**Kick-off: parallel air gripper with dust cover, 20 mm bore**

Our customer is an automation brand that sells to machine builders and has its grippers made under contract. Its users pick small parts beside grinders and saws, where dust and coolant splash wear out open grippers. They need a double-acting, two-finger parallel gripper, sealed at the front. We plan 12,000 a year.

**Performance**
- At 0.5 MPa each finger gives 66 N opening and 42 N closing, 20 mm out from the cover. Supply is 0.1 to 0.7 MPa of dry air, with no added oil.
- 180 cycles a minute, carrying 0.3 kg.
- Gap between fingers: 15.6 to 16.3 mm closed, 26.1 to 28.5 mm open. Closing repeats within 0.02 mm.
- Works from -10 to 60 °C.

**Limits**
- At most 95 mm long, 70 mm wide with the fingers open and 40 mm thick; 300 g.

**Existing machines and jaws fix these sizes**
- Fingers: 8 x 10 mm, standing 20 mm clear, with two M4 threads through the 8 mm, 5 and 14 mm from the tip.
- Rear face: two M5 on the diagonal of a 32 x 18 mm rectangle, a 21 mm H9 centring recess 3 mm deep, and a 4 mm H9 dowel hole at 16.8 and 8.7 mm from centre.
- Both broad faces: two M5, 30 mm apart, 29 mm from the rear, also passing M4 bolts.
- One narrow face: two M5, 18.6 mm apart, 35 mm from the rear. Two M5 air ports go on the other.
- Users' 4 mm round magnetic switches must fit on the broad faces and read the stroke.
- The rating must be readable on the outside.

This is a mid-priced product. Cost matters, but wear life sells it. The maker is a precision machining shop with casting and moulding. It can't grind a bore under 3 mm and has no metal injection moulding.

The designer's answer:

Z runs from the rear face to the fingertips, X along the finger travel, Y through the thickness.

**1. What the forces leave for friction**

A 20 mm piston has 314 mm², so 0.5 MPa gives 157 N, or 79 N a finger at a 1:1 ratio. The brief wants 66 N, so 84% must reach the fingertip. Closing works on the area round the rod. At the same 84%, 42 N a finger needs 100 N, or 200 mm², and that allows a 12 mm rod at most. I take 12 mm.

Structure is sized at 0.7 MPa: 220 N of thrust, and 92 N opening or 59 N closing at each fingertip.

**2. Turning the piston's push sideways**

- A 45° wedge is compact and also gives 1:1. With a friction coefficient of 0.1 it passes tan(45° - 5.7°) = 82%, already too little before seals and guides.
- Two L-shaped levers with equal 13 mm arms turn on 4 mm shafts. There the same friction costs 0.1 x 1.41 x 2/13 = 2%. Sliding at the two arm ends adds up to about 2% each at the ends of travel.

I choose the levers. They also tie the fingers together, so the work stays centred. Each swings 11.1° either side of middle for 5 mm of finger travel, and the piston moves 5.1 mm. Both inner forks are thinned to 2.25 mm and share one 3 mm roller in the slotted rod. The outer ends are 5.47 mm balls in 5.5 mm pockets under the fingers.

At 0.7 MPa a shaft carries up to about 180 N, when the fingers push outwards from closed. Over 4 x 4.4 mm of lever bore that is 10 MPa, so hardened steel runs on hardened steel without a bush.

**3. Guiding a finger that is pushed 29 mm above its drive**

- In a plain slide with an 18 mm base, 42 N at the tip gives edge forces of 42 x 29/18 = 68 N. At 0.1 friction the two edges take 14 N, a third of the grip.
- Balls avoid this. Each finger has two rows of five 3 mm balls in a hardened channel.

The balls fill 15 mm of an 18 mm race. They roll half the finger's 5.25 mm, so 3 mm of free length is enough. At 92 N the tipping moment is 92 x 29 = 2.7 N·m, which puts 2,670 x 6/180 = 89 N on an end ball, or about 125 N along its 45° contact. Balls are sorted in 0.002 mm steps for light preload, which the repeatability needs.

Guide and fingers are stainless 420 at 55 HRC. That resists coolant but is softer than the 58 HRC usual for ball races, which costs some race life. How much, at 125 N plus preload, has to be calculated before release.

The finger's weakest section is the 5.6 x 7.6 mm neck in the cover's groove: 92 x 21.5/(7.6 x 5.6²/6) = 50 MPa.

**4. One body for cylinder, pivots and mounts**

Bore, pivots and guide seat must agree, so they share one aluminium block, 42 x 27.6 mm with a 50 mm flange and 52.8 mm long. The bore opens at the rear, where a cap and retaining ring close it below the centring recess. A 20° cone leads the piston seal past the recess edge.

Four switch grooves run along the broad faces. They leave 1.45 mm to the bore and 0.93 mm to the wider recess round the cap, where hoop stress is 0.7 x 10.5/0.93 = 8 MPa. At the retaining ring's groove only 0.45 mm remains. That spot lies outside the gasket and holds no pressure, but it is the body's thinnest wall. A magnet ring in the piston works the switches.

Air enters through 1.5 mm orifices. Each stroke moves 1.7 cm³ in a sixth of a second, about 6 m/s through 1.8 mm². At full opening the piston's head leaves only about 0.5 mm² of the forward orifice free, but even that needs under 20 m/s, so the orifices don't limit the cycle rate.

**5. Where the stroke ends**

Urethane stops the piston both ways: a bumper in the cap when closing, a ring on the rod when opening. They set the gap at 16.0 and 26.5 mm. Lugs under the fingers would meet the guide's windows only 0.6 mm past the nominal stroke. They never strike in use, but they hold the finger unit together off the body.

**6. Keeping dust off the balls**

- A bellows round each finger would leave the guide's ends open, and the finger bases run 0.55 mm past them.
- Sliding shields need running clearance, which lets coolant through.
- One chloroprene cover closes the whole guide. The lever shafts' holes, just behind it, stay uncovered, with 0.03 mm of play round the shafts. Its bead grips a groove round the flange and its lips grip grooves in the fingers. Coolant would creep in past the shafts, so the outer 5 mm of each end is sealed into the body with adhesive, and the neck behind it catches the surplus before it reaches the lever. That makes the shafts harder to remove for service.

The wall is 0.9 mm. Notches make the wall between the fingers 30.6 mm long, against 28.9 mm needed when open, so it unfolds rather than stretches. I estimate a pull of 5 N on each open finger. At 0.1 MPa there is 16 N a finger before friction.

**7. How each family is made**

- **Body:** sawn from a T-shaped 6063-T6 extrusion, machined, bored, hard anodised and laser-marked with the rating. The T saves milling the flange's steps from a block.
- **Piston, cap:** turned 6061-T6, hard anodised.
- **Levers, fingers:** investment cast 420, then hardened and ground where they bear. The shapes are costly from bar, and metal injection moulding isn't available.
- **Guide:** milled 420, hardened, ground on seat and races. Its 2.5 mm pin holes are too small to grind, so they are reamed before hardening.
- **Lever shafts:** turned 420, hardened, ground and blackened.
- **Stoppers:** stamped hard 301 strip.
- **Bumpers:** injection-moulded urethane. **Cover:** pressed in a mould that parts at mid thickness, over a core.
- **Bought:** seals, gasket, magnet, retaining ring, roller, balls, pins and screws.

There are no cables. Hose fittings screw into the two M5 ports.

**8. Order of assembly**

1. Seat the rod seal in the body.
2. Fit magnet, rod bumper, seal and roller to the piston. Push it in from the rear, turned by the keyway in its rear face.
3. Hook each lever over the roller, swing it down, push in its shaft, lock it with a set screw, seal the shaft's ends and wipe them flush with the mounting faces.
4. Press in the two pins.
5. Screw the inner stoppers to the fingers, set these in the guide, feed the balls and screw on the outer stoppers.
6. Pinch the fingers shut, lower the unit over the lever ends and tighten four M3 bolts.
7. Fit bumper and gasket to the cap, then cap and ring to the body.
8. Test for leaks, gap and force. Draw on the cover.

For service the cover peels off forwards, and the cap comes out once the ring is removed.

**9. Check against the brief**

- **66 and 42 N:** to be tested. Both need 84% efficiency. The cover's 5 N leaves opening 8 N for all friction, which is yet to be added up.
- **0.1 to 0.7 MPa:** strength met at the sections worked above: 50 MPa in hardened 420, which yields above 1,000 MPa, and 8 MPa in 6063-T6, which yields at about 170 MPa. The lever forks are still to be worked out; starting at 0.1 MPa to be tested with the cover on.
- **180 cycles a minute:** air flow allows it; wear life to be tested.
- **0.3 kg:** met at rest at 0.5 MPa. With jaw friction of 0.2, 2 x 42 x 0.2 = 17 N holds 2.9 N, and half would do. At 0.1 MPa there is at most 2 x 10 x 0.2 = 4 N before friction, so a lowest pressure for 0.3 kg must be set. That and the machine's own acceleration are to be tested.
- **Gap:** met nominally, with 16.0 mm in 15.6 to 16.3 and 26.5 mm in 26.1 to 28.5. Closed, only 0.15 mm a finger is spare, so the tolerances need a sum first; the spread over a batch is to be tested.
- **Repeatability:** to be tested.
- **Size:** met. 84.8 mm long (limit 95), 34 mm thick (40), about 57.5 mm wide closed and an estimated 60 mm open (70).
- **Mass:** met, under 250 g of 300 g.
- **Mounts, ports and finger sizes:** met. Rear: M5 at 32 x 18 mm, recess 21 x 3 mm, 4 mm dowel hole at 16.8 and 8.7 mm. Broad faces: M5 30 mm apart at 29 mm, cored 4.3 mm for M4. Narrow: M5 18.6 mm apart at 35 mm, M5 ports opposite. Fingers: 8 x 10 mm, 20 mm clear, M4 at 5 and 14 mm.
- **Switches:** 4 mm ones fit the 4.2 mm grooves; reading to be tested.
- **Dust, coolant, running without oil, -10 to 60 °C:** to be tested.
- **Rating:** met. Even a 0.1 mm label would stand proud of a mounting face, and existing machines give it no relief. The rating is laser-marked on the port face instead, ahead of the ports, where nothing mounts; how long the marking lasts in coolant is to be tested.
- **12,000 a year:** the processes suit it; capacity to be confirmed.
- **Cost:** not costed.

Still open:
- Nothing locks the fingers, so work can drop if air fails. The instructions must tell users to fit pilot-operated check valves with a hand vent where a drop could hurt someone; how long these hold is to be tested. The buyer has yet to say whether outside valves are enough.
- The opening stop lands on a 2 mm lip behind the rod seal's groove. Users must fit speed controllers, and the blow on the lip must be calculated to set their limit.
- Bolt-head clearance leaves 0.9 mm of guide behind the races' grease grooves. Its bending under the end balls needs working out; if too high, M2.5 bolts, whose smaller heads would leave about 1.4 mm, must replace the M3.
- Hardening moves the guide's pin holes, so their spacing is checked on the first lot and the reaming corrected to suit.

design.py (build123d, millimetres) builds the pieces and their assembly, and ends with product, the parts list, where each made piece names the folder of its shop programs. Its other words: bodies: what moves as one, the first standing still; joins: how the copies of a body hold; joints: a tree, each at 0 in the pose drawn; flexible: thin and springy; stops: copies that meet at the end of a range; loops: pins that close a linkage; order: each copy with the way it comes from, and how far; show: about six seconds of the product at work; stands: false if it is held, hung or bolted down; mounted: what a wall, door or bench holds; along: threaded on before the wire is fixed; bends: pressed aside as the other moves; yearly: how many are made in a year; spec: the ratings, loads, sizes and flows of such a product; drives: what moves each axis; tools: tool points with their payload. Part 1 of 2:

FILE: design.py
"""Double-acting parallel air gripper, 20 mm bore, with a dust cover.

Own frame: Z from the rear face to the fingertips, X along the finger travel, Y through the thickness.
It is drawn with the fingers closed to their nominal gap and no air on.
"""
import math

from build123d import *


# Threads: major diameter, pitch, tap drill, countersink
M5 = (5, 0.8, 4.2, 5.7)
M4 = (4, 0.7, 3.3, 4.6)
M3 = (3, 0.5, 2.5, 3.4)
M1_6 = (1.6, 0.35, 1.25, 1.8)
DRILL_ANGLE = 118
LEAD_IN = 0.3
REAM_STOCK, REAM_RUN_OUT = 0.2, 0.6
ANODISE_ROOM = 0.03  # recess, locating hole and shaft holes are cut this much over; the coat takes it back
PIN_PRESS, ROLLER_PRESS = 0.01, 0.02  # the m6 pins run over size, the roller under; their holes are plugged for anodising and keep their reamed size

# Body outside
BODY_W, BODY_T, BODY_L = 42, 27.6, 52.8
FLANGE_W, FLANGE_Z, FLANGE_ROOT_R = 50, 43.8, 0.5
EDGE_CHAMFER, EDGE_CHAMFER_END = 0.5, 40.5
BEAD_Z, BEAD_W, BEAD_DEPTH, BEAD_R = 45.6, 2, 0.8, 1.5  # groove for the cover's bead
SWITCH_X, SWITCH_L, SWITCH_MOUTH = 7, 34, 3.2
SWITCH_D, SWITCH_SINK = 4.2, 2.2  # round groove for 4 mm cylinder switches
SWITCH_END_DEPTH, SWITCH_END_R = 4.1, 1.25
SWITCH_DRILLED = 32  # the round part is drilled from the rear and stops short of the rounded end

# Mounting faces and ports
TAP_LEAD = 1.5 * M5[1]  # the mounts take 10 of screw, and 8 in the narrow face
FACE_HOLE_X, FACE_HOLE_Z, FACE_THREAD, FACE_CORE = 15, 29, 10 + TAP_LEAD, 4.3  # M5 from both sides, or M4 bolts through
SIDE_HOLE_Y, SIDE_HOLE_Z, SIDE_THREAD, SIDE_DRILLED = 9.3, 35, 8 + TAP_LEAD, 10.5
REAR_HOLES, REAR_THREAD, REAR_DRILLED = [(16, 9), (-16, -9)], 10 + TAP_LEAD, 12.5
LOCATOR_AT, LOCATOR_D, LOCATOR_DEPTH = (16.8, -8.7), 4, 4  # locating hole, 4 H9
RECESS_D, RECESS_DEPTH = 21, 3  # centring recess, 21 H9
OPEN_PORT, CLOSE_PORT = (7.5, 10), (-7.5, 23)  # Y and Z of the M5 air ports
PORT_THREAD, PORT_DRILLED = 5, 7
ORIFICE_D, ORIFICE_DEPTH = 1.5, 16

# Cylinder
BORE_D, BORE_FLOOR, ROD_D = 20, 29.5, 12
RING_GROOVE_D, RING_GROOVE_W, RING_T = 22, 1.1, 1  # DIN 472, 21 x 1
RING_GROOVE_END = RECESS_DEPTH + RING_GROOVE_W
CAP_Z, CAP_L, CAP_PLAY, CAP_EDGE = RECESS_DEPTH + RING_T, 4.8, 0.08, 0.15  # the air holds the cap against its ring
RAMP_L, RAMP_RISE = 0.7, 0.4  # lead-ins for the cap's gasket, at the recess's mouth and out of the ring groove
CONE_Z, CONE_ANGLE = 8.1, 20  # a cone from the recess's full diameter leads the piston seal into the bore
CONE_SLOPE = math.tan(math.radians(CONE_ANGLE))
CONE_END = CONE_Z + (RECESS_D + ANODISE_ROOM - BORE_D) / 2 / CONE_SLOPE
CAP_NOSE_L = 0.8  # the cap's nose has the same angle; pushed 0.25 further in, it stops on that cone
GASKET_BORE, GASKET_CORD = 18, 1.5
GASKET_GROOVE_D, GASKET_GROOVE_W = 18.6, 2
BUMPER_D, BUMPER_BORE, BUMPER_SINK, BUMPER_GRIP = 14, 9, 2.5, 0.1
BUMPER_H, BUMPER_VENT_W, BUMPER_VENT_H = 4, 2, 1
BARB_D, BARB_H, BARB_RAMP, BARB_GROOVE_D, BARB_GROOVE_W = 14.8, 0.9, 0.5, 15, 1.1
ROD_BUMPER_D, ROD_BUMPER_SEAT, ROD_BUMPER_T, ROD_BUMPER_VENT_H = 17, 11.2, 2, 0.4
ROD_SEAL_Z, ROD_SEAL_D, ROD_SEAL_GROOVE_W, ROD_SEAL_H = 31.5, 16, 3.2, 2.8  # groove to JIS B 2406, P12
SEAL_SQUEEZE = 0.2  # on each side of a seal

# Levers and their slot
PIVOT_X, PIVOT_Z, SHAFT_D = 13, 43, 4
OUTER_ARM = 13  # as long as the inner arm
LEVER_T, LEVER_ARM_T, LEVER_HUB_R = 5, 4, 3.8
TIP_D, TIP_TOP, NECK_W, NECK_Z = 5.5, 1.4, 2.6, OUTER_ARM - 2  # ball end with two flats
FORK_L, FORK_H, FORK_STEP, FORK_SEAT, FORK_GAP = 15.3, 6.6, 8.4, 12, 0.5
SLOT_L, SLOT_W, SLOT_FLOOR, SLOT_FLOOR_L = 38.2, 5.2, 36.5, 27.2
HUB_SEAT = PIVOT_Z - LEVER_HUB_R - 0.4  # a step in each end of the slot holds the lever's hub within reach of its shaft's lead-in
ROLLER_D, ROLLER_L, ROLLER_SINK = 3, 9.8, 3.9
RUNNING_PLAY, LEVER_ROOT_R = 0.03, 0.5
SHAFT_L, SHAFT_HOLE_EDGE = BODY_T, 0.1
SHAFT_NECK_D, SHAFT_NECK_W = 3.6, 3
SET_SCREW_Y, SET_SCREW_L, SET_SCREW_THREAD, SET_SCREW_DRILLED = 7, 6, 8.8, 10.3
SET_SCREWS = [(PIVOT_X, SET_SCREW_Y), (-PIVOT_X, -SET_SCREW_Y)]

# Travel
CLOSED_GAP, FINGER_TRAVEL = 16.3, 5
HALF_SWING = math.degrees(math.asin(FINGER_TRAVEL / 2 / OUTER_ARM))
STROKE = 2 * PIVOT_X * math.tan(math.radians(HALF_SWING))
ROLLER_Z = PIVOT_Z - STROKE / 2
TIP_X, TIP_Z = PIVOT_X - FINGER_TRAVEL / 2, PIVOT_Z + OUTER_ARM * math.cos(math.radians(HALF_SWING))
FINGER_RANGE = [-0.15, FINGER_TRAVEL + 0.1]  # the bumpers stand past both nominal gaps, whose limits are 15.6 to 16.3 and 26.1 to 28.5
END_TILTS = [math.asin((x - FINGER_TRAVEL / 2) / OUTER_ARM) for x in FINGER_RANGE]
LEVER_RANGE = [HALF_SWING + math.degrees(tilt) for tilt in END_TILTS]
PISTON_RANGE = PISTON_SHUT, PISTON_OPEN = [STROKE / 2 + PIVOT_X * math.tan(tilt) for tilt in END_TILTS]

# Piston, from its rear face
BUMPER_Z = CAP_Z + CAP_L - BUMPER_SINK
PISTON_Z = BUMPER_Z + BUMPER_H - PISTON_SHUT
PISTON_PLAY, ROD_PLAY, HEAD_L = 0.12, 0.1, 8.2
SEAL_GROOVE_AT, SEAL_GROOVE_W, SEAL_GROOVE_D, SEAL_W = 1.2, 2.5, 14, 2.24
MAGNET_AT, MAGNET_W = 4.7, 2.5
MAGNET_D, MAGNET_BORE, MAGNET_T, MAGNET_SLIT = 19.4, 14, 2.4, 0.5
COLLAR_D, COLLAR_END = 16.5, BORE_FLOOR - PISTON_OPEN - ROD_BUMPER_T - PISTON_Z
ROLLER_AT = ROLLER_Z - PISTON_Z
PISTON_L, ROD_SLOT_AT, ROD_SLOT_LEAD = ROLLER_AT + 4, ROLLER_AT - 5.2, 0.6
HOLLOW_D, HOLLOW_DEPTH = 8, 14
KEY_L, KEY_W, KEY_DEPTH = 12, 2.5, 2  # a keyway in line with the rod's slot, by which the piston is clocked as it goes in
HEAD_CHAMFER, NOSE_L, NOSE_DROP = 0.6, 1.5, 0.5  # the rod's nose leads it through its seal

# Guide, from its seat
GUIDE_L, GUIDE_W, GUIDE_H = FLANGE_W, BODY_T, 6.8
GUIDE_FOOT, GUIDE_FLOOR, RAIL_W, CHANNEL_W = 3, 2, 19, 11.2
LUG_SPAN, LUG_GAP, LUG_W, LUG_H = 11.4, 7, 5.3, 1.7  # two lugs under each finger hang in its lever's window and keep it in the guide
OVERTRAVEL = 0.6  # the lugs meet the window's ends this far past the nominal stroke, so that in use only the bumpers strike
WINDOW_L, WINDOW_W, GUIDE_ROOT_R = LUG_SPAN + FINGER_TRAVEL + 2 * OVERTRAVEL, 5.6, 0.5
BALL_D, BALLS_IN_ROW, BALL_Y, BALL_H = 3, 5, 5.3, 4.5
RACE_R, CONTACT_ANGLE = 1.6, 45  # each race is a gothic arch of two arcs, so that every ball bears at four points
RELIEF_W, RELIEF_DEPTH = 1.1, 1.6  # grease groove in the arch's root, from the balls' centres
RACE_MOUTH_D = 3.7  # lead-in for the balls at both ends of every race
BOLT_X, BOLT_Y, BOLT_L, BOLT_HOLE, BOLT_ROOM = 18, 10.7, 8, 3.2, 5.8
BOLT_THREAD, BOLT_DRILLED = 6.5, 8.5
BOLTS = [(sx * BOLT_X, sy * BOLT_Y) for sx in (1, -1) for sy in (1, -1)]
PIN_D, PIN_L, PIN_SUNK = 2.5, 8, 5  # ISO 2338
PIN_X, PIN_Y, PIN_ROOM_Y = 6, 10, 11.3  # the pins stand 1.5 diameters from the hardened guide's edge
PINS = [(PIN_X, -PIN_Y), (-PIN_X, PIN_Y)]
SCALLOPS = BOLTS + [(x, math.copysign(PIN_ROOM_Y, y)) for x, y in PINS]  # room beside the rails for the bolts' heads and the pins

# Fingers: X from the pocket's axis, Z from the underside of the base
OVERALL_L, FINGER_W, FINGER_T, FINGER_EDGE = 84.8, 8, 10, 0.3
JAW_HOLE_END, JAW_HOLE_PITCH = 5, 9
FINGER_Z = BODY_L + GUIDE_FLOOR + 0.2
FINGER_L, POST_X = OVERALL_L - FINGER_Z, (CLOSED_GAP + FINGER_W) / 2 - TIP_X
BASE_L, BASE_H, BASE_X, BASE_FILLET = 18, BODY_L + GUIDE_H - FINGER_Z, POST_X - 0.7, 0.5
RACE_Z, POCKET_DEPTH = BODY_L + BALL_H - FINGER_Z, 3.8
LIP_W, LIP_DEPTH, LIP_R = 1.5, 1.2, 1  # groove for the cover's lip
STOPPER_T, STOPPER_W, STOPPER_H, STOPPER_HOLE, STOPPER_R = 0.5, 2 * BALL_Y, 4.2, 1.8, 0.4  # it reaches the balls' centres
STOPPER_SCREW_Y, STOPPER_SCREW_L, STOPPER_THREAD, STOPPER_DRILLED = 1.8, 3, 3.2, 4

# Dust cover
COVER_REAR, COLLAR_Z, SHOULDER_Z, COVER_FRONT = 45, 49.6, 54.4, 64.8
COLLAR_W, COLLAR_T, SHOULDER_W, COVER_T, FRONT_W = 52.6, 30.2, 57.4, 34, 55.6
COVER_EDGE_R, COVER_CORNER_R, COVER_BLEND_R, COLLAR_EDGE_R = 1.2, 1.4, 3, 1.1
COVER_WALL = 0.9
# The notches across the front: X of one lip, the two ends of the floor and the other lip, and the floor's Z.
# With the inner ones the wall between the fingers is 30.6 long, against 28.9 from groove to groove when they are open.
OUTER_NOTCH, OUTER_NOTCH_Z = (24.8, 22, 19.8, 18.9), 62
INNER_NOTCH, INNER_NOTCH_Z = (7, 7, 5.4, 4.3), 60.7
NOTCH_R = 0.6
FOLD_APEX, FOLD_APEX_SIZE = (14.2, SHOULDER_Z), (0.5, 0.7)  # X and Z; half width and depth
FOLD_LIP, FOLD_OVERRUN = 0.3, 1.3
FOLDS = [(21.6, 1.6, 2.2), (4.5, 1.1, 4.2)]  # X, half width and depth where each fold meets the front
DIMPLE_R, DIMPLE_Y, DIMPLE_Z = 5, 15.6, 52.2  # a shallow dish in the shoulder, from which each pair of folds runs out
MOULD_LINE_W, MOULD_LINE_H = 0.3, 0.12
BEAD_GRIP, LIP_GRIP = 0.4, 0.6  # bead and lips are moulded this much tight on each side of their grooves

UP = (Align.CENTER, Align.CENTER, Align.MIN)


def drill_point(d):
    return d / 2 / math.tan(math.radians(DRILL_ANGLE / 2))


def turned(outline):
    """A solid of revolution about Z through points (radius, z)."""
    with BuildPart() as solid:
        with BuildSketch(Plane.XZ):
            Polygon(*outline, align=None)
        revolve(axis=Axis.Z)
    return solid.part


def tapped_hole(thread, depth, drilled, core=None):
    """The room of a countersunk thread and its core hole, going down from z = 0."""
    d, _, tap_drill, sink = thread
    core = core or tap_drill
    return turned([(0, 0), (sink / 2, 0), (d / 2, (d - sink) / 2), (d / 2, -depth), (core / 2, -depth),
                   (core / 2, -drilled), (0, -drilled - drill_point(core))])


def plain_hole(d, depth, lead_in=LEAD_IN):
    """The room of a flat-bottomed hole with a lead-in, going down from z = 0."""
    return turned([(0, 0), (d / 2 + lead_in, 0), (d / 2, -lead_in), (d / 2, -depth), (0, -depth)])


def reamed_hole(d, depth):
    """The room of a blind reamed hole with its lead-in and the drill's point, going down from z = 0."""
    core, drilled = round(d - REAM_STOCK, 1), depth + REAM_RUN_OUT
    return turned([(0, 0), (d / 2 + LEAD_IN, 0), (d / 2, -LEAD_IN), (d / 2, -depth), (core / 2, -depth), (core / 2, -drilled),
                   (0, -drilled - drill_point(core))])


def facing(normal, *points):
    """Places on a face that looks along normal."""
    return Locations(*[Plane(origin=p, z_dir=normal).location for p in points])


def chamfer_run(depth, half_width, end):
    """The room of a 45 degree cut along Z, from the rear to a round run-out, in a face at y = 0 that looks along +Y."""
    with BuildPart() as cut:
        with BuildSketch(Plane.XZ):
            with Locations((0, end / 2 - BODY_T / 2)):
                SlotCenterToCenter(end + BODY_T, 2 * half_width, rotation=90)
        extrude(amount=depth, taper=45)
    return cut.part


def switch_groove():
    """The room of one switch groove, in a face at y = 0 that looks along +Y."""
    with BuildPart() as groove:
        with BuildSketch(Plane.XZ):
            SlotOverall(2 * SWITCH_L, SWITCH_MOUTH, rotation=90)
        extrude(amount=SWITCH_END_DEPTH)
        fillet(groove.faces().sort_by(Axis.Y)[0].edges(), SWITCH_END_R)
        with Locations((0, -SWITCH_SINK, 0)):
            Cylinder(SWITCH_D / 2, SWITCH_DRILLED, rotation=(0, 0, 90), align=UP)
        add(chamfer_run(2 * LEAD_IN, SWITCH_MOUTH / 2 + LEAD_IN, SWITCH_L - SWITCH_MOUTH / 2))
    return groove.part


def make_body():
    side, face = BODY_W / 2, BODY_T / 2
    with BuildPart() as body:
        Box(BODY_W, BODY_T, FLANGE_Z, align=UP)
        chamfer(body.faces().sort_by(Axis.Z)[0].edges(), LEAD_IN)
        with BuildSketch(Plane.XY.offset(FLANGE_Z)) as flange:
            Rectangle(FLANGE_W, BODY_T)
            chamfer(flange.vertices(), EDGE_CHAMFER)
        extrude(amount=BODY_L - FLANGE_Z)
        fillet([e for e in body.edges().filter_by(Axis.Y) if abs(e.center().Z - FLANGE_Z) < 0.01 and abs(e.center().X) < side + 0.01], FLANGE_ROOT_R)
        with BuildSketch(Plane.XY.offset(BEAD_Z)):
            Rectangle(FLANGE_W + 2, BODY_T + 2)
            RectangleRounded(FLANGE_W - 2 * BEAD_DEPTH, BODY_T - 2 * BEAD_DEPTH, BEAD_R, mode=Mode.SUBTRACT)
        extrude(amount=BEAD_W, mode=Mode.SUBTRACT)

        # Long edges, the flange's rear edges and switch grooves, alike on both broad faces
        faces = [Rot(0, 0, turn) * Pos(0, face, 0) for turn in (0, 180)]
        with Locations(*[place * Pos(s * (side + EDGE_CHAMFER), 0, 0) for place in faces for s in (1, -1)]):
            add(chamfer_run(1.5 * EDGE_CHAMFER, 2 * EDGE_CHAMFER, EDGE_CHAMFER_END), mode=Mode.SUBTRACT)
        with Locations(*[place * Pos(s * FLANGE_W / 2, 0, FLANGE_Z - EDGE_CHAMFER) * Rot(0, -s * 90, 0) for place in faces for s in (1, -1)]):
            add(chamfer_run(1.8 * EDGE_CHAMFER, 2 * EDGE_CHAMFER, FLANGE_W / 2 - side - 2 * EDGE_CHAMFER), mode=Mode.SUBTRACT)
        with Locations(*[place * Pos(s * SWITCH_X, 0, 0) for place in faces for s in (1, -1)]):
            add(switch_groove(), mode=Mode.SUBTRACT)

        # Recess, ring groove, cap seat, cone, bore, rod seal groove and rod hole
        recess, bore, rod, seal_end = (RECESS_D + ANODISE_ROOM) / 2, BORE_D / 2, ROD_D / 2, ROD_SEAL_Z + ROD_SEAL_GROOVE_W
        add(turned([(0, 0), (recess + RAMP_RISE, 0), (recess, RAMP_L), (recess, RECESS_DEPTH), (RING_GROOVE_D / 2, RECESS_DEPTH),
                    (RING_GROOVE_D / 2, RING_GROOVE_END), (recess + RAMP_RISE, RING_GROOVE_END), (recess, RING_GROOVE_END + RAMP_L), (recess, CONE_Z),
                    (bore, CONE_END), (bore, BORE_FLOOR), (rod + LEAD_IN, BORE_FLOOR), (rod, BORE_FLOOR + LEAD_IN), (rod, ROD_SEAL_Z),
                    (ROD_SEAL_D / 2, ROD_SEAL_Z), (ROD_SEAL_D / 2, seal_end), (rod, seal_end), (rod, BODY_L - LEAD_IN), (rod + LEAD_IN, BODY_L),
                    (0, BODY_L)]), mode=Mode.SUBTRACT)

        # Lever slot, shaft holes and the broad faces' mounting holes
        with BuildSketch(Plane.XY.offset(BODY_L)):
            SlotOverall(SLOT_L, SLOT_W)
        extrude(amount=HUB_SEAT - BODY_L, mode=Mode.SUBTRACT)
        with BuildSketch(Plane.XY.offset(HUB_SEAT)):
            SlotOverall(SLOT_FLOOR_L, SLOT_W)
        extrude(amount=SLOT_FLOOR - HUB_SEAT, mode=Mode.SUBTRACT)
        with BuildSketch(Plane.XY.offset(BODY_L)):
            SlotOverall(SLOT_L + 2 * LEAD_IN, SLOT_W + 2 * LEAD_IN)
        extrude(amount=-2 * LEAD_IN, taper=45, mode=Mode.SUBTRACT)
        for s in (1, -1):
            with facing((0, s, 0), (PIVOT_X, s * face, PIVOT_Z), (-PIVOT_X, s * face, PIVOT_Z)):
                add(plain_hole(SHAFT_D + ANODISE_ROOM, face, SHAFT_HOLE_EDGE), mode=Mode.SUBTRACT)
            with facing((0, s, 0), (FACE_HOLE_X, s * face, FACE_HOLE_Z), (-FACE_HOLE_X, s * face, FACE_HOLE_Z)):
                add(tapped_hole(M5, FACE_THREAD, face + 1, FACE_CORE), mode=Mode.SUBTRACT)

        # Narrow faces: mounting threads on one, air ports on the other
        with facing((1, 0, 0), (side, SIDE_HOLE_Y, SIDE_HOLE_Z), (side, -SIDE_HOLE_Y, SIDE_HOLE_Z)):
            add(tapped_hole(M5, SIDE_THREAD, SIDE_DRILLED), mode=Mode.SUBTRACT)
        with facing((-1, 0, 0), (-side, *OPEN_PORT), (-side, *CLOSE_PORT)):
            add(tapped_hole(M5, PORT_THREAD, PORT_DRILLED), mode=Mode.SUBTRACT)
            Cylinder(ORIFICE_D / 2, 2 * ORIFICE_DEPTH, mode=Mode.SUBTRACT)

        # Rear face
        with facing((0, 0, -1), *[(x, y, 0) for x, y in REAR_HOLES]):
            add(tapped_hole(M5, REAR_THREAD, REAR_DRILLED), mode=Mode.SUBTRACT)
        with facing((0, 0, -1), (*LOCATOR_AT, 0)):
            add(reamed_hole(LOCATOR_D + ANODISE_ROOM, LOCATOR_DEPTH), mode=Mode.SUBTRACT)

        # Front face: guide bolts, pins and the shafts' set screws
        with Locations(*[(x, y, BODY_L) for x, y in BOLTS]):
            add(tapped_hole(M3, BOLT_THREAD, BOLT_DRILLED), mode=Mode.SUBTRACT)
        with Locations(*[(x, y, BODY_L) for x, y in PINS]):
            add(reamed_hole(PIN_D - PIN_PRESS, PIN_SUNK), mode=Mode.SUBTRACT)
        with Locations(*[(x, y, BODY_L) for x, y in SET_SCREWS]):
            add(tapped_hole(M3, SET_SCREW_THREAD, SET_SCREW_DRILLED), mode=Mode.SUBTRACT)
    return body.part


def make_piston():
    head, rod, collar = (BORE_D - PISTON_PLAY) / 2, (ROD_D - ROD_PLAY) / 2, COLLAR_D / 2
    seal_end, magnet_end, seat, seat_end = SEAL_GROOVE_AT + SEAL_GROOVE_W, MAGNET_AT + MAGNET_W, ROD_BUMPER_SEAT / 2, COLLAR_END + ROD_BUMPER_T
    with BuildPart() as piston:
        add(turned([(HOLLOW_D / 2, 0), (head - LEAD_IN, 0), (head, LEAD_IN), (head, SEAL_GROOVE_AT), (SEAL_GROOVE_D / 2, SEAL_GROOVE_AT),
                    (SEAL_GROOVE_D / 2, seal_end), (head, seal_end), (head, MAGNET_AT), (MAGNET_BORE / 2, MAGNET_AT), (MAGNET_BORE / 2, magnet_end),
                    (head, magnet_end), (head, HEAD_L - HEAD_CHAMFER), (head - HEAD_CHAMFER, HEAD_L), (collar, HEAD_L), (collar, COLLAR_END),
                    (seat, COLLAR_END), (seat, seat_end), (rod, seat_end),
                    (rod, PISTON_L - NOSE_L), (rod - NOSE_DROP, PISTON_L), (0, PISTON_L), (0, HOLLOW_DEPTH + drill_point(HOLLOW_D)), (HOLLOW_D / 2, HOLLOW_DEPTH)]))
        with Locations((0, 0, ROD_SLOT_AT)):
            Box(ROD_D, SLOT_W, PISTON_L, align=UP, mode=Mode.SUBTRACT)
        with BuildSketch(Plane.YZ):
            with Locations((0, PISTON_L)):
                RegularPolygon(SLOT_W / 2 + ROD_SLOT_LEAD, 4)
        extrude(amount=ROD_D, both=True, mode=Mode.SUBTRACT)
        with BuildSketch():
            SlotOverall(KEY_L, KEY_W)
        extrude(amount=KEY_DEPTH, mode=Mode.SUBTRACT)
        with Locations((0, 0, ROLLER_AT)):
            Cylinder((ROLLER_D - ROLLER_PRESS) / 2, ROD_D, rotation=(90, 0, 0), mode=Mode.SUBTRACT)
        with facing((0, 1, 0), (0, rod, ROLLER_AT)):
            add(turned([(0, 0), (ROLLER_SINK / 2, 0), (0, -ROLLER_SINK / 2)]), mode=Mode.SUBTRACT)
    return piston.part


def make_cap():
    rim = (RECESS_D - CAP_PLAY) / 2
    with BuildPart() as cap:
        add(turned([(0, 0), (rim - CAP_EDGE, 0), (rim, CAP_EDGE), (rim, CAP_L - CAP_NOSE_L), (rim - CAP_NOSE_L * CONE_SLOPE, CAP_L), (0, CAP_L)]))
        with BuildSketch(Plane.XY.offset((CAP_L - GASKET_GROOVE_W) / 2)):
            Circle(RECESS_D / 2)
            Circle(GASKET_GROOVE_D / 2, mode=Mode.SUBTRACT)
        extrude(amount=GASKET_GROOVE_W, mode=Mode.SUBTRACT)
        with Locations((0, 0, CAP_L)):
            add(plain_hole(BUMPER_D, BUMPER_SINK), mode=Mode.SUBTRACT)
        with Locations((0, 0, CAP_L - BUMPER_SINK)):
            Cylinder(BARB_GROOVE_D / 2, BARB_GROOVE_W, align=UP, mode=Mode.SUBTRACT)
    return cap.part


def make_bumper():
    """Urethane of 95 Shore A; its barb snaps into the groove at the floor of the cap's seat."""
    bore, stem, barb = BUMPER_BORE / 2, (BUMPER_D + BUMPER_GRIP) / 2, BARB_D / 2
    with BuildPart() as bumper:
        add(turned([(bore, 0), (barb - BARB_RAMP, 0), (barb, BARB_RAMP), (barb, BARB_H), (stem, BARB_H), (stem, BUMPER_H), (bore, BUMPER_H)]))
        # Two vents let the air reach the whole piston while it rests here
        with Locations((0, 0, BUMPER_H - BUMPER_VENT_H)):
            Box(2 * BUMPER_D, BUMPER_VENT_W, BUMPER_H, align=UP, mode=Mode.SUBTRACT)
    return bumper.part


def make_rod_bumper():
    """Urethane of 95 Shore A, stretched over the rod into its groove; it ends the opening stroke on the bore's floor."""
    with BuildPart() as bumper:
        with BuildSketch():
            Circle(ROD_BUMPER_D / 2)
            Circle((ROD_BUMPER_SEAT - BUMPER_GRIP) / 2, mode=Mode.SUBTRACT)
        extrude(amount=ROD_BUMPER_T)
        # Vents in both faces, so that it goes on either way round
        with Locations(Pos(0, 0, ROD_BUMPER_T), Rot(0, 0, 90)):
            Box(2 * ROD_BUMPER_D, BUMPER_VENT_W, 2 * ROD_BUMPER_VENT_H, mode=Mode.SUBTRACT)
    return bumper.part


def lever_form(stock=0.0, flank_stock=0.0):
    """The lever at mid stroke, about its pivot; stock lies on the ball end and in the fork."""
    notch = ROLLER_D + RUNNING_PLAY - 2 * stock
    with BuildPart() as lever:
        with BuildSketch(Plane.XZ) as fork:
            Polygon((0, LEVER_HUB_R - 0.1), (-FORK_L, FORK_H / 2), (-FORK_L, -FORK_H / 2), (0, 0.1 - LEVER_HUB_R), align=None)
            fillet(fork.vertices().group_by(Axis.X)[0], 1)
            Circle(LEVER_HUB_R)
            with Locations((-FORK_SEAT - FORK_L / 2, 0)):
                SlotCenterToCenter(FORK_L, notch, mode=Mode.SUBTRACT)
            chamfer(fork.vertices().group_by(Axis.X)[0].sort_by_distance((-FORK_L, 0, 0))[:2], LEAD_IN)
        extrude(amount=LEVER_T / 2 + flank_stock, both=True)
        # The fork is half as thick, so that both levers share the roller
        with BuildSketch():
            with Locations((-FORK_STEP, FORK_GAP / 2)):
                RectangleRounded(FORK_L, LEVER_T, LEVER_ROOT_R, align=(Align.MAX, Align.MAX))
        extrude(amount=FORK_H, both=True, mode=Mode.SUBTRACT)
        # The outer arm, blended into the fork, and its ball end
        with BuildSketch(Plane.XZ):
            Polygon((LEVER_HUB_R - 0.2, 0), (NECK_W / 2, NECK_Z), (-NECK_W / 2, NECK_Z), (0.2 - LEVER_HUB_R, 0), align=None)
        extrude(amount=LEVER_ARM_T / 2, both=True)
        fillet([e for e in lever.edges().filter_by(Axis.Y) if abs(e.length - LEVER_ARM_T) < 0.01 and -LEVER_HUB_R < e.center().X < 0 and 0 < e.center().Z < FORK_H], 2)
        with BuildPart(mode=Mode.PRIVATE) as tip:
            with Locations((0, 0, OUTER_ARM)):
                Sphere((TIP_D - RUNNING_PLAY) / 2 + stock, rotation=(0, 0, 90))
            Box(2 * TIP_D, LEVER_ARM_T, OUTER_ARM + TIP_TOP, align=UP, mode=Mode.INTERSECT)
        add(tip.part)
    return lever.part


def make_lever():
    with BuildPart() as lever:
        add(lever_form())
        for s in (1, -1):
            with facing((0, s, 0), (0, s * LEVER_T / 2, 0)):
                add(plain_hole(SHAFT_D, LEVER_T), mode=Mode.SUBTRACT)
    return lever.part


def make_lever_shaft():
    """Its dark ends show in both broad faces; a neck in each half takes the set screw, whichever way round it goes in."""
    with BuildPart() as shaft:
        Cylinder((SHAFT_D - RUNNING_PLAY) / 2, SHAFT_L)
        chamfer(shaft.edges().filter_by(GeomType.CIRCLE), LEAD_IN)
        with BuildSketch(*[Plane.XY.offset(s * SET_SCREW_Y) for s in (1, -1)]):
            Circle(SHAFT_D)
            Circle(SHAFT_NECK_D / 2, mode=Mode.SUBTRACT)
        extrude(amount=SHAFT_NECK_W / 2, both=True, mode=Mode.SUBTRACT)
    return shaft.part


def race(length):
    """The room of one race along X, about the balls' centres; its root lies toward +Y."""
    back = RACE_R - BALL_D / 2
    with BuildPart() as room:
        with BuildSketch(Plane.YZ):
            with PolarLocations(back, 1, 180 + CONTACT_ANGLE):
                Circle(RACE_R)
            with PolarLocations(back, 1, 180 - CONTACT_ANGLE):
                Circle(RACE_R, mode=Mode.INTERSECT)
            Rectangle(RELIEF_DEPTH, RELIEF_W, align=(Align.MIN, Align.CENTER))
        extrude(amount=length / 2, both=True)
        with Locations(*[Plane(origin=(s * length / 2, 0, 0), x_dir=(0, -1, 0), z_dir=(-s, 0, 0)).location for s in (1, -1)]):
            Cone(RACE_MOUTH_D / 2, 0, RACE_MOUTH_D / 2, align=UP)
    return room.part


def make_guide():
    with BuildPart() as guide:
        with BuildSketch(Plane.YZ) as section:
            Rectangle(GUIDE_W, GUIDE_FOOT, align=(Align.CENTER, Align.MIN))
            Rectangle(RAIL_W, GUIDE_H, align=(Align.CENTER, Align.MIN))
            with Locations((0, GUIDE_FLOOR)):
                Rectangle(CHANNEL_W, GUIDE_H, align=(Align.CENTER, Align.MIN), mode=Mode.SUBTRACT)
            fillet([v for v in section.vertices() if 0 < v.Y < GUIDE_H and abs(v.X) < GUIDE_W / 2], GUIDE_ROOT_R)
        extrude(amount=GUIDE_L / 2, both=True)
        with Locations(*[Rot(0, 0, turn) * Pos(0, BALL_Y, BALL_H) for turn in (0, 180)]):
            add(race(GUIDE_L), mode=Mode.SUBTRACT)
        with BuildSketch():
            with Locations((PIVOT_X, 0), (-PIVOT_X, 0)):
                SlotOverall(WINDOW_L, WINDOW_W)
            with Locations(*BOLTS):
                Circle(BOLT_HOLE / 2)
        extrude(amount=GUIDE_FOOT, mode=Mode.SUBTRACT)
        with facing((0, 0, -1), *[(x, y, 0) for x, y in PINS]):
            add(plain_hole(PIN_D + RUNNING_PLAY, GUIDE_FOOT), mode=Mode.SUBTRACT)
        with Locations(*[(x, y, GUIDE_FOOT) for x, y in SCALLOPS]):
            Cylinder(BOLT_ROOM / 2, GUIDE_H, align=UP, mode=Mode.SUBTRACT)
    return guide.part


JAW_HOLES = [FINGER_L - JAW_HOLE_END - k * JAW_HOLE_PITCH for k in range(2)]
LIP_AT = COVER_FRONT - LIP_W - FINGER_Z


def finger_form(stock=0.0):
    """The finger without its holes, races and lugs; stock lies on the jaw faces and all round the base."""
    with BuildPart() as finger:
        with Locations((BASE_X, 0, -stock)):
            Box(BASE_L + 2 * stock, FINGER_T + 2 * stock, BASE_H + stock, align=UP)
        with Locations((POST_X, 0, 0)):
            Box(FINGER_W, FINGER_T + 2 * stock, LIP_AT, align=UP)
        fillet([e for e in finger.edges().filter_by(Axis.Y) if abs(e.center().Z - BASE_H) < 0.01 and abs(e.center().X - POST_X) < FINGER_W / 2 + 0.01], BASE_FILLET)
        with BuildSketch(Plane.XY.offset(LIP_AT)):
            with Locations((POST_X, 0)):
                RectangleRounded(FINGER_W - 2 * LIP_DEPTH, FINGER_T - 2 * LIP_DEPTH, LIP_R)
        extrude(amount=LIP_W)
        with BuildPart(mode=Mode.PRIVATE) as post:
            with Locations((POST_X, 0, LIP_AT + LIP_W)):
                Box(FINGER_W + 2 * stock, FINGER_T + 2 * stock, FINGER_L - LIP_AT - LIP_W, align=UP)
            chamfer(post.edges().group_by(Axis.Z)[-1], FINGER_EDGE + stock)
            with BuildSketch() as section:
                with Locations((POST_X, 0)):
                    Rectangle(FINGER_W + 2 * stock, FINGER_T + 2 * stock)
                chamfer(section.vertices(), FINGER_EDGE + 2 * stock)
            extrude(amount=FINGER_L, mode=Mode.INTERSECT)
        add(post.part)
    return finger.part


def make_finger():
    with BuildPart() as finger:
        add(finger_form())
        with Locations(*[Pos(BASE_X, 0, RACE_Z) * Rot(0, 0, turn) * Pos(0, -BALL_Y, 0) for turn in (0, 180)]):
            add(race(BASE_L), mode=Mode.SUBTRACT)
        with BuildSketch():
            SlotOverall(LUG_SPAN, LUG_W)
            Rectangle(LUG_GAP, FINGER_T, mode=Mode.SUBTRACT)
        extrude(amount=-LUG_H)
        with facing((0, 0, -1), (0, 0, 0)):
            add(plain_hole(TIP_D, POCKET_DEPTH), mode=Mode.SUBTRACT)
        for s in (1, -1):
            with facing((s, 0, 0), *[(POST_X + s * FINGER_W / 2, 0, z) for z in JAW_HOLES]):
                add(tapped_hole(M4, FINGER_W, FINGER_W + 1), mode=Mode.SUBTRACT)
            with facing((s, 0, 0), *[(BASE_X + s * BASE_L / 2, y, RACE_Z) for y in (STOPPER_SCREW_Y, -STOPPER_SCREW_Y)]):
                add(tapped_hole(M1_6, STOPPER_THREAD, STOPPER_DRILLED), mode=Mode.SUBTRACT)
    return finger.part


def make_stopper():
    with BuildPart() as stopper:
        with BuildSketch():
            RectangleRounded(STOPPER_W, STOPPER_H, STOPPER_R)
        extrude(amount=STOPPER_T)
        with GridLocations(2 * STOPPER_SCREW_Y, 0, 2, 1):
            Hole(STOPPER_HOLE / 2)
    return stopper.part


def cover_outline():
    """The cover seen on its broad side, with the four notches across its front; it runs on past the rear edge."""
    half = [(COLLAR_W / 2, FLANGE_Z - 2), (COLLAR_W / 2, COLLAR_Z), (SHOULDER_W / 2, SHOULDER_Z), (FRONT_W / 2, COVER_FRONT)]
    for notch, floor in ((OUTER_NOTCH, OUTER_NOTCH_Z), (INNER_NOTCH, INNER_NOTCH_Z)):
        half += zip(notch, (COVER_FRONT, floor, floor, COVER_FRONT))
    with BuildSketch() as outline:
        Polygon(*half, *[(-x, z) for x, z in reversed(half)], align=None)
        for z, radius in ((COLLAR_Z, COVER_BLEND_R), (SHOULDER_Z, COVER_BLEND_R), (OUTER_NOTCH_Z, NOTCH_R), (INNER_NOTCH_Z, NOTCH_R), (COVER_FRONT, COVER_CORNER_R)):
            fillet([v for v in outline.vertices() if abs(v.Y - z) < 0.01], radius)
    return outline.sketch


def cover_end_view():
    """The cover seen on its narrow side; it runs on past both ends."""
    half = [(COLLAR_T / 2, FLANGE_Z - 4), (COLLAR_T / 2, COLLAR_Z), (COVER_T / 2, SHOULDER_Z), (COVER_T / 2, COVER_FRONT + 4)]
    with BuildSketch() as outline:
        Polygon(*half, *[(-y, z) for y, z in reversed(half)], align=None)
        fillet([v for v in outline.vertices() if COVER_REAR < v.Y < COVER_FRONT], COVER_BLEND_R)
    return outline.sketch


def fold_section(r, depth):
    """Across a fold of half width r: a round bottom whose lips roll over into the side at x = 0."""
    half = [(0.1, r + FOLD_LIP), (-0.2 * depth, r), (-0.7 * depth, 0.68 * r)]
    with BuildSketch() as section:
        with BuildLine():
            crease = Spline(*half, (-depth, 0), *[(x, -y) for x, y in reversed(half)], tangents=[(-0.5, -1), (0.5, -1)])
            Line(crease @ 1, crease @ 0)
        make_face()
    return section.sketch


def fold_back(r, depth):
    """Across the same fold, on the inside of the wall."""
    with BuildSketch() as section:
        Ellipse(depth + COVER_WALL, r + COVER_WALL)
    return section.sketch


def fold_lines():
    """Each of the eight creases: its plane at the apex, and its length, half width and depth where it has left the cover."""
    for sx in (1, -1):
        for sy in (1, -1):
            apex = Vector(sx * FOLD_APEX[0], sy * COVER_T / 2, FOLD_APEX[1])
            for x, *size in FOLDS:
                way = Vector(sx * x, apex.Y, COVER_FRONT) - apex
                far = [a + FOLD_OVERRUN * (b - a) for a, b in zip(FOLD_APEX_SIZE, size)]
                yield Plane(origin=apex, x_dir=(0, sy, 0), z_dir=way), FOLD_OVERRUN * way.length, far


def fold_dimples(r):
    """The dish in which each pair of creases meets."""
    with BuildPart() as dimples:
        with Locations(*[Plane(origin=(sx * FOLD_APEX[0], sy * (DIMPLE_Y + DIMPLE_R), DIMPLE_Z), x_dir=(0, sy, 0), z_dir=(1, 0, 0)).location for sx in (1, -1) for sy in (1, -1)]):
            Sphere(r)
    return dimples.part


def cover_skin():
    """The cover's outside as one solid."""
    with BuildPart() as skin:
        with BuildSketch(Plane.XZ):
            add(cover_outline())
        extrude(amount=COVER_T, both=True)
        with BuildSketch(Plane.YZ):
            add(cover_end_view())
        extrude(amount=SHOULDER_W, both=True, mode=Mode.INTERSECT)
        fillet([e for e in skin.edges().filter_by(Axis.Y, reverse=True) if e.length < FLANGE_W], COVER_EDGE_R)
        split(bisect_by=Plane.XY.offset(COVER_REAR))
        fillet(skin.faces().sort_by(Axis.Z)[0].edges(), COLLAR_EDGE_R)
        for plane, length, far in fold_lines():
            loft([plane * fold_section(*FOLD_APEX_SIZE), plane.offset(length) * fold_section(*far)], ruled=True, mode=Mode.SUBTRACT)
        add(fold_dimples(DIMPLE_R), mode=Mode.SUBTRACT)
    return skin.part


def cover_room():
    """The hollow in the cover, with its mouth and the two finger windows."""
    with BuildPart() as room:
        with BuildSketch(Plane.XZ):
            add(cover_outline())
            offset(amount=-COVER_WALL)
        extrude(amount=COVER_T, both=True)
        with BuildSketch(Plane.YZ):
            add(cover_end_view())
            offset(amount=-COVER_WALL)
        extrude(amount=SHOULDER_W, both=True, mode=Mode.INTERSECT)
        fillet([e for e in room.edges().filter_by(Axis.Y, reverse=True) if e.length < FLANGE_W], COVER_EDGE_R - COVER_WALL + 0.1)
        split(bisect_by=Plane.XY.offset(COLLAR_Z + 1))
        for plane, length, far in fold_lines():
            loft([plane * fold_back(*FOLD_APEX_SIZE), plane.offset(length) * fold_back(*far)], ruled=True, mode=Mode.SUBTRACT)
        add(fold_dimples(DIMPLE_R + COVER_WALL), mode=Mode.SUBTRACT)
        # The collar lies on the body, and its bead grips the floor of the body's groove
        with BuildSketch(Plane.XY.offset(COVER_REAR)) as collar:
            Rectangle(FLANGE_W, BODY_T)
            chamfer(collar.vertices(), EDGE_CHAMFER)
        extrude(amount=COLLAR_Z + 1 - COVER_REAR)
        with BuildSketch(Plane.XY.offset(BEAD_Z + 0.1)):
            Rectangle(COLLAR_W, COLLAR_T)
            RectangleRounded(FLANGE_W - 2 * (BEAD_DEPTH + BEAD_GRIP), BODY_T - 2 * (BEAD_DEPTH + BEAD_GRIP), BEAD_R - BEAD_GRIP, mode=Mode.SUBTRACT)
        extrude(amount=BEAD_W - 0.2, mode=Mode.SUBTRACT)
        # A lip round each window grips the finger in its groove
        with BuildSketch(Plane.XY.offset(COVER_FRONT - LIP_W)):
            with GridLocations(CLOSED_GAP + FINGER_W, 0, 2, 1):
                RectangleRounded(FINGER_W + 1, FINGER_T + 2, LIP_R)
        extrude(amount=LIP_W, mode=Mode.SUBTRACT)
        with BuildSketch(Plane.XY.offset(COVER_FRONT - LIP_W)):
            with GridLocations(CLOSED_GAP + FINGER_W, 0, 2, 1):
                RectangleRounded(FINGER_W - 2 * (LIP_DEPTH + LIP_GRIP), FINGER_T - 2 * (LIP_DEPTH + LIP_GRIP), LIP_R - LIP_GRIP)
        extrude(amount=LIP_W)
    return room.part


def cover_outside():
    """The skin with the mould's parting line across both narrow ends."""
    with BuildPart() as outside:
        add(cover_skin())
        with BuildSketch(Plane.XZ) as line:
            add(cover_outline())
            with Locations((0, COVER_REAR + MOULD_LINE_H / 2)):
                Rectangle(2 * SHOULDER_W, COVER_FRONT, align=(Align.CENTER, Align.MIN), mode=Mode.INTERSECT)
            fillet(line.vertices().group_by(Axis.Y)[0], COLLAR_EDGE_R)
            offset(amount=MOULD_LINE_H)
            with Locations((0, COVER_REAR + MOULD_LINE_H)):
                Rectangle(2 * SHOULDER_W, COVER_FRONT - COVER_REAR - 2 * MOULD_LINE_H, align=(Align.CENTER, Align.MIN), mode=Mode.INTERSECT)
            Rectangle(FLANGE_W + 0.6, 4 * COVER_FRONT, mode=Mode.SUBTRACT)
        extrude(amount=MOULD_LINE_W / 2, both=True)
    return outside.part


def make_dust_cover():
    with BuildPart() as cover:
        add(cover_outside())
        add(cover_room(), mode=Mode.SUBTRACT)
    return cover.part


# Bought parts


def make_piston_seal():
    inner, outer = SEAL_GROOVE_D / 2 - SEAL_SQUEEZE, BORE_D / 2 + SEAL_SQUEEZE
    with BuildPart() as seal:
        with BuildSketch(Plane.XZ):
            with Locations(((inner + outer) / 2, 0)):
                Ellipse((outer - inner) / 2, SEAL_W / 2)
        revolve(axis=Axis.Z)
    return seal.part


def make_rod_seal():
    """A U-cup; its lips are at z = 0."""
    inner, outer, middle = ROD_D / 2, ROD_SEAL_D / 2, (ROD_D + ROD_SEAL_D) / 4
    return turned([(inner - SEAL_SQUEEZE, 0.4), (inner + 0.4, 0), (middle - 0.2, 1.4), (middle + 0.2, 1.4), (outer - 0.4, 0),
                   (outer + SEAL_SQUEEZE, 0.4), (outer - 0.1, ROD_SEAL_H), (inner + 0.1, ROD_SEAL_H)])


def make_cap_gasket():
    with BuildPart() as gasket:
        Torus((GASKET_BORE + GASKET_CORD) / 2, GASKET_CORD / 2)
    return gasket.part


def make_magnet():
    """A split ring, which is spread to pass the piston's land."""
    with BuildPart() as magnet:
        with BuildSketch():
            Circle(MAGNET_D / 2)
            Circle(MAGNET_BORE / 2, mode=Mode.SUBTRACT)
            Rectangle(MAGNET_D, MAGNET_SLIT, align=(Align.MIN, Align.CENTER), mode=Mode.SUBTRACT)
        extrude(amount=MAGNET_T)
    return magnet.part


def make_retaining_ring():
    """DIN 472, 21 x 1, as it sits in its groove."""
    outer, back, lug, eye, gap = RING_GROOVE_D / 2, 2.4, 4.2, 2, 2.4
    with BuildPart() as ring:
        with BuildSketch():
            Circle(outer)
            with Locations((0.5, 0)):
                Circle(outer - back + 0.5, mode=Mode.SUBTRACT)
            with PolarLocations(outer - lug / 2 - 0.2, 2, -21, 84):
                Circle(lug / 2)
                Circle(eye / 2, mode=Mode.SUBTRACT)
            Rectangle(RING_GROOVE_D, gap, align=(Align.MIN, Align.CENTER), mode=Mode.SUBTRACT)
        extrude(amount=RING_T)
    return ring.part


def ground_pin(d, length):
    with BuildPart() as pin:
        Cylinder(d / 2, length, align=UP)
        chamfer(pin.edges().filter_by(GeomType.CIRCLE), d / 10)
    return pin.part


def make_needle_roller():
    return ground_pin(ROLLER_D, ROLLER_L)


def make_parallel_pin():
    return ground_pin(PIN_D, PIN_L)


def make_ball():
    with BuildPart() as ball:
        Sphere(BALL_D / 2)
    return ball.part


def make_guide_bolt():
    """ISO 4762 M3."""
    with BuildPart() as bolt:
        add(turned([(0, -BOLT_L), (1.15, -BOLT_L), (1.5, 0.35 - BOLT_L), (1.5, 0), (2.75, 0), (2.75, 2.7), (2.5, 3), (0, 3)]))
        with BuildSketch(Plane.XY.offset(3)):
            RegularPolygon(1.25, 6, major_radius=False)
        extrude(amount=-1.65, mode=Mode.SUBTRACT)
    return bolt.part


def make_set_screw():
    """ISO 4026 M3."""
    with BuildPart() as screw:
        add(turned([(0, -SET_SCREW_L), (1.15, -SET_SCREW_L), (1.5, 0.35 - SET_SCREW_L), (1.5, 0), (0, 0)]))
        with BuildSketch():
            RegularPolygon(0.75, 6, major_radius=False)
        extrude(amount=-2.3, mode=Mode.SUBTRACT)
    return screw.part


def make_stopper_screw():
    """ISO 7045 M1.6."""
    with BuildPart() as screw:
        add(turned([(0, -STOPPER_SCREW_L), (0.6, -STOPPER_SCREW_L), (0.8, 0.2 - STOPPER_SCREW_L), (0.8, 0), (1.6, 0), (1.6, 0.6), (1, 1.3), (0, 1.3)]))
        with BuildSketch(Plane.XY.offset(1.3)):
            Rectangle(1.6, 0.4)
            Rectangle(0.4, 1.6)
        extrude(amount=-0.75, mode=Mode.SUBTRACT)
    return screw.part


AXIS_HEIGHT = SHOULDER_W / 2
POSE = Pos(0, 0, AXIS_HEIGHT) * Rot(0, -90, 0)
SIDES = [POSE, POSE * Rot(0, 0, 180)]
FINGERS = [side * Pos(TIP_X, 0, FINGER_Z) for side in SIDES]
STOPPERS = [finger * Plane(origin=(BASE_X + s * BASE_L / 2, 0, RACE_Z), x_dir=(0, 1, 0), z_dir=(s, 0, 0)).location for finger in FINGERS for s in (-1, 1)]
BALL_XS = [BASE_X + BASE_L * ((k + 0.5) / BALLS_IN_ROW - 0.5) for k in range(BALLS_IN_ROW)]


def at(x, y, z):
    return list((POSE * Pos(x, y, z)).position)


def way(x, y, z):
    return [-z, y, x]

if __name__ == "__main__":
    lever, shaft, finger, stopper, ball = make_lever(), make_lever_shaft(), make_finger(), make_stopper(), make_ball()
    bolt, pin, set_screw, stopper_screw = make_guide_bolt(), make_parallel_pin(), make_set_screw(), make_stopper_screw()
    assembly = Compound(children=[
        POSE * make_body(),  # Body-1
        POSE * Pos(0, 0, ROD_SEAL_Z + ROD_SEAL_GROOVE_W - ROD_SEAL_H) * make_rod_seal(),  # Rod seal-1
        POSE * Pos(0, 0, PISTON_Z) * make_piston(),  # Piston-1
        POSE * Pos(0, 0, PISTON_Z + SEAL_GROOVE_AT + SEAL_GROOVE_W / 2) * make_piston_seal(),  # Piston seal-1
        POSE * Pos(0, 0, PISTON_Z + MAGNET_AT) * make_magnet(),  # Magnet-1
        POSE * Pos(0, 0, PISTON_Z + COLLAR_END) * make_rod_bumper(),  # Rod bumper-1
        POSE * Pos(0, ROLLER_L / 2, ROLLER_Z) * Rot(90, 0, 0) * make_needle_roller(),  # Needle roller-1
        POSE * Pos(0, 0, CAP_Z) * make_cap(),  # Cap-1
        POSE * Pos(0, 0, CAP_Z + CAP_L / 2) * make_cap_gasket(),  # Cap gasket-1
        POSE * Pos(0, 0, BUMPER_Z) * make_bumper(),  # Bumper-1
        POSE * Pos(0, 0, CAP_Z - RING_T) * Rot(0, 0, 180) * make_retaining_ring(),  # Retaining ring-1
        *[side * Pos(PIVOT_X, 0, PIVOT_Z) * Rot(0, -HALF_SWING, 0) * lever for side in SIDES],  # Lever
        *[side * Pos(PIVOT_X, 0, PIVOT_Z) * Rot(90, 0, 0) * shaft for side in SIDES],  # Lever shaft
        *[side * Pos(PIVOT_X, SET_SCREW_Y, PIVOT_Z + SHAFT_NECK_D / 2 + SET_SCREW_L) * set_screw for side in SIDES],  # Set screw
        *[POSE * Pos(x, y, BODY_L - PIN_SUNK) * pin for x, y in PINS],  # Parallel pin
        POSE * Pos(0, 0, BODY_L) * make_guide(),  # Guide-1
        *[POSE * Pos(x, y, BODY_L + GUIDE_FOOT) * bolt for x, y in BOLTS],  # Guide bolt
        *[place * finger for place in FINGERS],  # Finger
        *[place * Pos(x, s * BALL_Y, RACE_Z) * ball for place in FINGERS for x in BALL_XS for s in (1, -1)],  # Ball
        *[place * stopper for place in STOPPERS],  # Stopper
        *[place * Pos(s * STOPPER_SCREW_Y, 0, STOPPER_T) * stopper_screw for place in STOPPERS for s in (1, -1)],  # Stopper screw
        POSE * make_dust_cover(),  # Dust cover-1
    ])


def copies(name, first, count):
    return [f"{name}-{first + k}" for k in range(count)]


def finger_unit_steps(n, out):
    """Finger n is set into the channel with its inner stopper, and its lugs centre it; then come its balls, pair by pair, and the outer stopper."""
    inward = [-v for v in out]
    first_ball = 2 * BALLS_IN_ROW * (n - 1) + 1
    return [
        {"group": f"finger {n}", "steps": [
            {"put": [f"Finger-{n}"]},
            {"put": [f"Stopper-{2 * n - 1}"], "from": inward, "travel": 10},
            {"put": copies("Stopper screw", 4 * n - 3, 2), "from": inward, "travel": 10}]},
        {"put": [f"@finger {n}"], "from": FRONT, "travel": 10},
        *[{"put": copies("Ball", first_ball + 2 * k, 2), "from": out, "travel": 25} for k in range(BALLS_IN_ROW)],
        {"put": [f"Stopper-{2 * n}"], "from": out, "travel": 10},
        {"put": copies("Stopper screw", 4 * n - 1, 2), "from": out, "travel": 10}]


def lever_step(n, s):
    """The fork is hooked over the roller from above, and the lever is swung down into its slot."""
    swing = 40
    rise = math.radians(HALF_SWING + swing)
    return {"put": [f"Lever-{n}"], "turn": {"at": at(0, 0, ROLLER_Z), "axis": way(0, -s, 0), "angle": swing},
            "path": [way(s * 6 * math.cos(rise), 0, 6 * math.sin(rise)), way(0, 0, 25)]}


FRONT, REAR = way(0, 0, 1), way(0, 0, -1)
OUTWARD = {1: way(1, 0, 0), 2: way(-1, 0, 0)}
SIGN = {1: 1, 2: -1}
RATED_BAR, MOST_BAR, CYCLES_A_MINUTE = 5, 7, 180
PISTON_AREA = math.pi * BORE_D ** 2 / 4
THRUST = round(PISTON_AREA * RATED_BAR / 10)
OPENING_FORCE, CLOSING_FORCE = 66, 42  # on each finger at the rated pressure: 157 and 101 N, halved, through equal arms, at 84%
GRIP_Z = COVER_FRONT + 20
STEEL, ANODISED = "#a9a79d stainless steel", "#b8b4a8 aluminium"

# Supply: air at 1 to 7 bar from the machine's 5/2 valve. The rear M5 port feeds the full piston and opens the fingers;
# the forward one feeds the rod side and closes them. The chambers hold 3 and 2 cm3. The stop is the valve's; nothing locks
# without air. There is no electric part: switches in the four grooves, which sense the piston's magnet, are the user's.
product = {
    "name": "Parallel air gripper with dust cover, 20 mm bore",
    "yearly": 12000,
    "pieces": {
        "Body": {"folder": "body", "material": "aluminium 6063-T6", "finish": ANODISED},  # the rating is laser-marked on the port face, ahead of the ports
        "Piston": {"folder": "piston", "material": "aluminium 6061-T6", "finish": ANODISED},
        "Cap": {"folder": "cap", "material": "aluminium 6061-T6", "finish": ANODISED},
        "Bumper": {"folder": "bumper", "material": "TPU", "finish": "#d8c890 plastic"},
        "Rod bumper": {"folder": "rod_bumper", "material": "TPU", "finish": "#d8c890 plastic"},
        "Lever": {"folder": "lever", "material": "stainless steel 420", "finish": STEEL},
        "Lever shaft": {"folder": "lever_shaft", "material": "stainless steel 420", "finish": "blackened steel"},
        "Guide": {"folder": "guide", "material": "stainless steel 420", "finish": STEEL},
        "Finger": {"folder": "finger", "material": "stainless steel 420", "finish": STEEL},
        "Stopper": {"folder": "stopper", "material": "stainless spring steel 301", "finish": "stainless steel"},
        "Dust cover": {"folder": "dust_cover", "material": "rubber CR", "finish": "#1c2029 rubber"},
        "Piston seal": {"bought": f"pneumatic piston seal PSD {BORE_D} x {SEAL_GROOVE_D} x {SEAL_W}, NBR", "material": "rubber NBR", "finish": "black rubber", "grams": 0.4},
        "Rod seal": {"bought": f"pneumatic U-cup rod seal MYA {ROD_D} x {ROD_SEAL_D} x {ROD_SEAL_H}, NBR", "material": "rubber NBR", "finish": "black rubber", "grams": 0.25},
        "Cap gasket": {"bought": f"ORING {GASKET_BORE}x{GASKET_CORD}", "material": "rubber NBR"},
        # The magnet is rubber filled with ferrite
        "Magnet": {"bought": f"split rubber magnet ring {MAGNET_D} x {MAGNET_BORE} x {MAGNET_T}", "material": "rubber NBR", "finish": "#3a302a rubber", "grams": 1.2},
        "Retaining ring": {"bought": "internal circlip DIN 472 21 x 1", "material": "spring steel", "finish": "nickel", "grams": 1, "flexible": True},
        "Needle roller": {"bought": f"needle roller DIN 5402 {ROLLER_D} x {ROLLER_L}", "material": "bearing steel 100Cr6", "finish": "steel", "grams": 0.5},
        "Parallel pin": {"bought": f"ISO2338 {PIN_D}x{PIN_L}", "material": "stainless steel 304", "finish": "stainless steel"},
        "Ball": {"bought": f"BALL {BALL_D}"},  # sorted in steps of 0.002, and picked for each finger to give a light preload
        "Guide bolt": {"bought": f"ISO4762 M3x{BOLT_L}"},
        "Set screw": {"bought": f"ISO4026 M3x{SET_SCREW_L}"},
        "Stopper screw": {"bought": f"ISO7045 M1.6x{STOPPER_SCREW_L}", "material": "stainless steel 304", "finish": "stainless steel"},
    },
    "bodies": {
        "body": ["Body-1"],
        "piston": ["Piston-1", "Piston seal-1", "Magnet-1", "Rod bumper-1", "Needle roller-1"],
        **{f"lever {n}": [f"Lever-{n}"] for n in SIGN},
        **{f"finger {n}": [f"Finger-{n}", *copies("Stopper", 2 * n - 1, 2), *copies("Stopper screw", 4 * n - 3, 4),
                           *copies("Ball", 2 * BALLS_IN_ROW * (n - 1) + 1, 2 * BALLS_IN_ROW)] for n in SIGN},
    },
    "joins": [
        ["Needle roller-1", "Piston-1", "press"],
        ["Bumper-1", "Cap-1", "snap"],
        ["Rod bumper-1", "Piston-1", "snap"],
        ["Dust cover-1", "Body-1", "snap"],
        *[[pin, "Body-1", "press"] for pin in copies("Parallel pin", 1, 2)],
        # The shafts' ends are sealed in against coolant, outside their necks
        *[[shaft, "Body-1", "glue"] for shaft in copies("Lever shaft", 1, 2)],
        # Every screw is locked in its thread with anaerobic adhesive
        *[[screw, "Body-1", "glue"] for screw in copies("Guide bolt", 1, 4) + copies("Set screw", 1, 2)],
        *[[screw, f"Finger-{n}", "glue"] for n in SIGN for screw in copies("Stopper screw", 4 * n - 3, 4)],
    ],
    "joints": [
        {"name": "piston", "type": "slide", "on": "body", "moves": "piston", "at": at(0, 0, ROD_SEAL_Z), "axis": FRONT, "range": PISTON_RANGE},
        *[{"name": f"lever {n}", "type": "hinge", "on": "body", "moves": f"lever {n}", "at": at(s * PIVOT_X, 0, PIVOT_Z), "axis": way(0, s, 0),
           "range": LEVER_RANGE} for n, s in SIGN.items()],
        *[{"name": f"finger {n}", "type": "slide", "on": "body", "moves": f"finger {n}", "at": at(s * TIP_X, 0, BODY_L + BALL_H), "axis": OUTWARD[n],
           "range": FINGER_RANGE} for n, s in SIGN.items()],
    ],
    "loops": [
        *[{"between": [f"lever {n}", "piston"], "type": "slot", "at": at(0, 0, ROLLER_Z), "axis": way(0, 1, 0),
           "along": way(s * math.cos(math.radians(HALF_SWING)), 0, math.sin(math.radians(HALF_SWING)))} for n, s in SIGN.items()],
        *[{"between": [f"finger {n}", f"lever {n}"], "type": "slot", "at": at(s * TIP_X, 0, TIP_Z), "axis": way(0, 1, 0), "along": FRONT} for n, s in SIGN.items()],
    ],
    # The bumpers end the gap at 16 and 26.5; under pressure each gives up to 0.1 more
    "stops": [{"joint": "piston", "at": PISTON_SHUT, "between": ["Piston-1", "Bumper-1"]},
              {"joint": "piston", "at": PISTON_OPEN, "between": ["Rod bumper-1", "Body-1"]}],
    "bends": [["Dust cover-1", f"Finger-{n}"] for n in SIGN],
    # Thrusts are for opening, at 5 and 7 bar; closing gives 101 and 141 N, and the speed is the mean of a cycle
    "drives": [{"joint": "piston", "by": ["Body-1", "Piston-1"], "rated": THRUST, "peak": round(PISTON_AREA * MOST_BAR / 10),
                "speed": round(2 * STROKE * CYCLES_A_MINUTE / 60), "brake": False}],
    "tools": [{"on": "Finger-1", "at": at(CLOSED_GAP / 2, 0, GRIP_Z), "payload_kg": 0.3}],
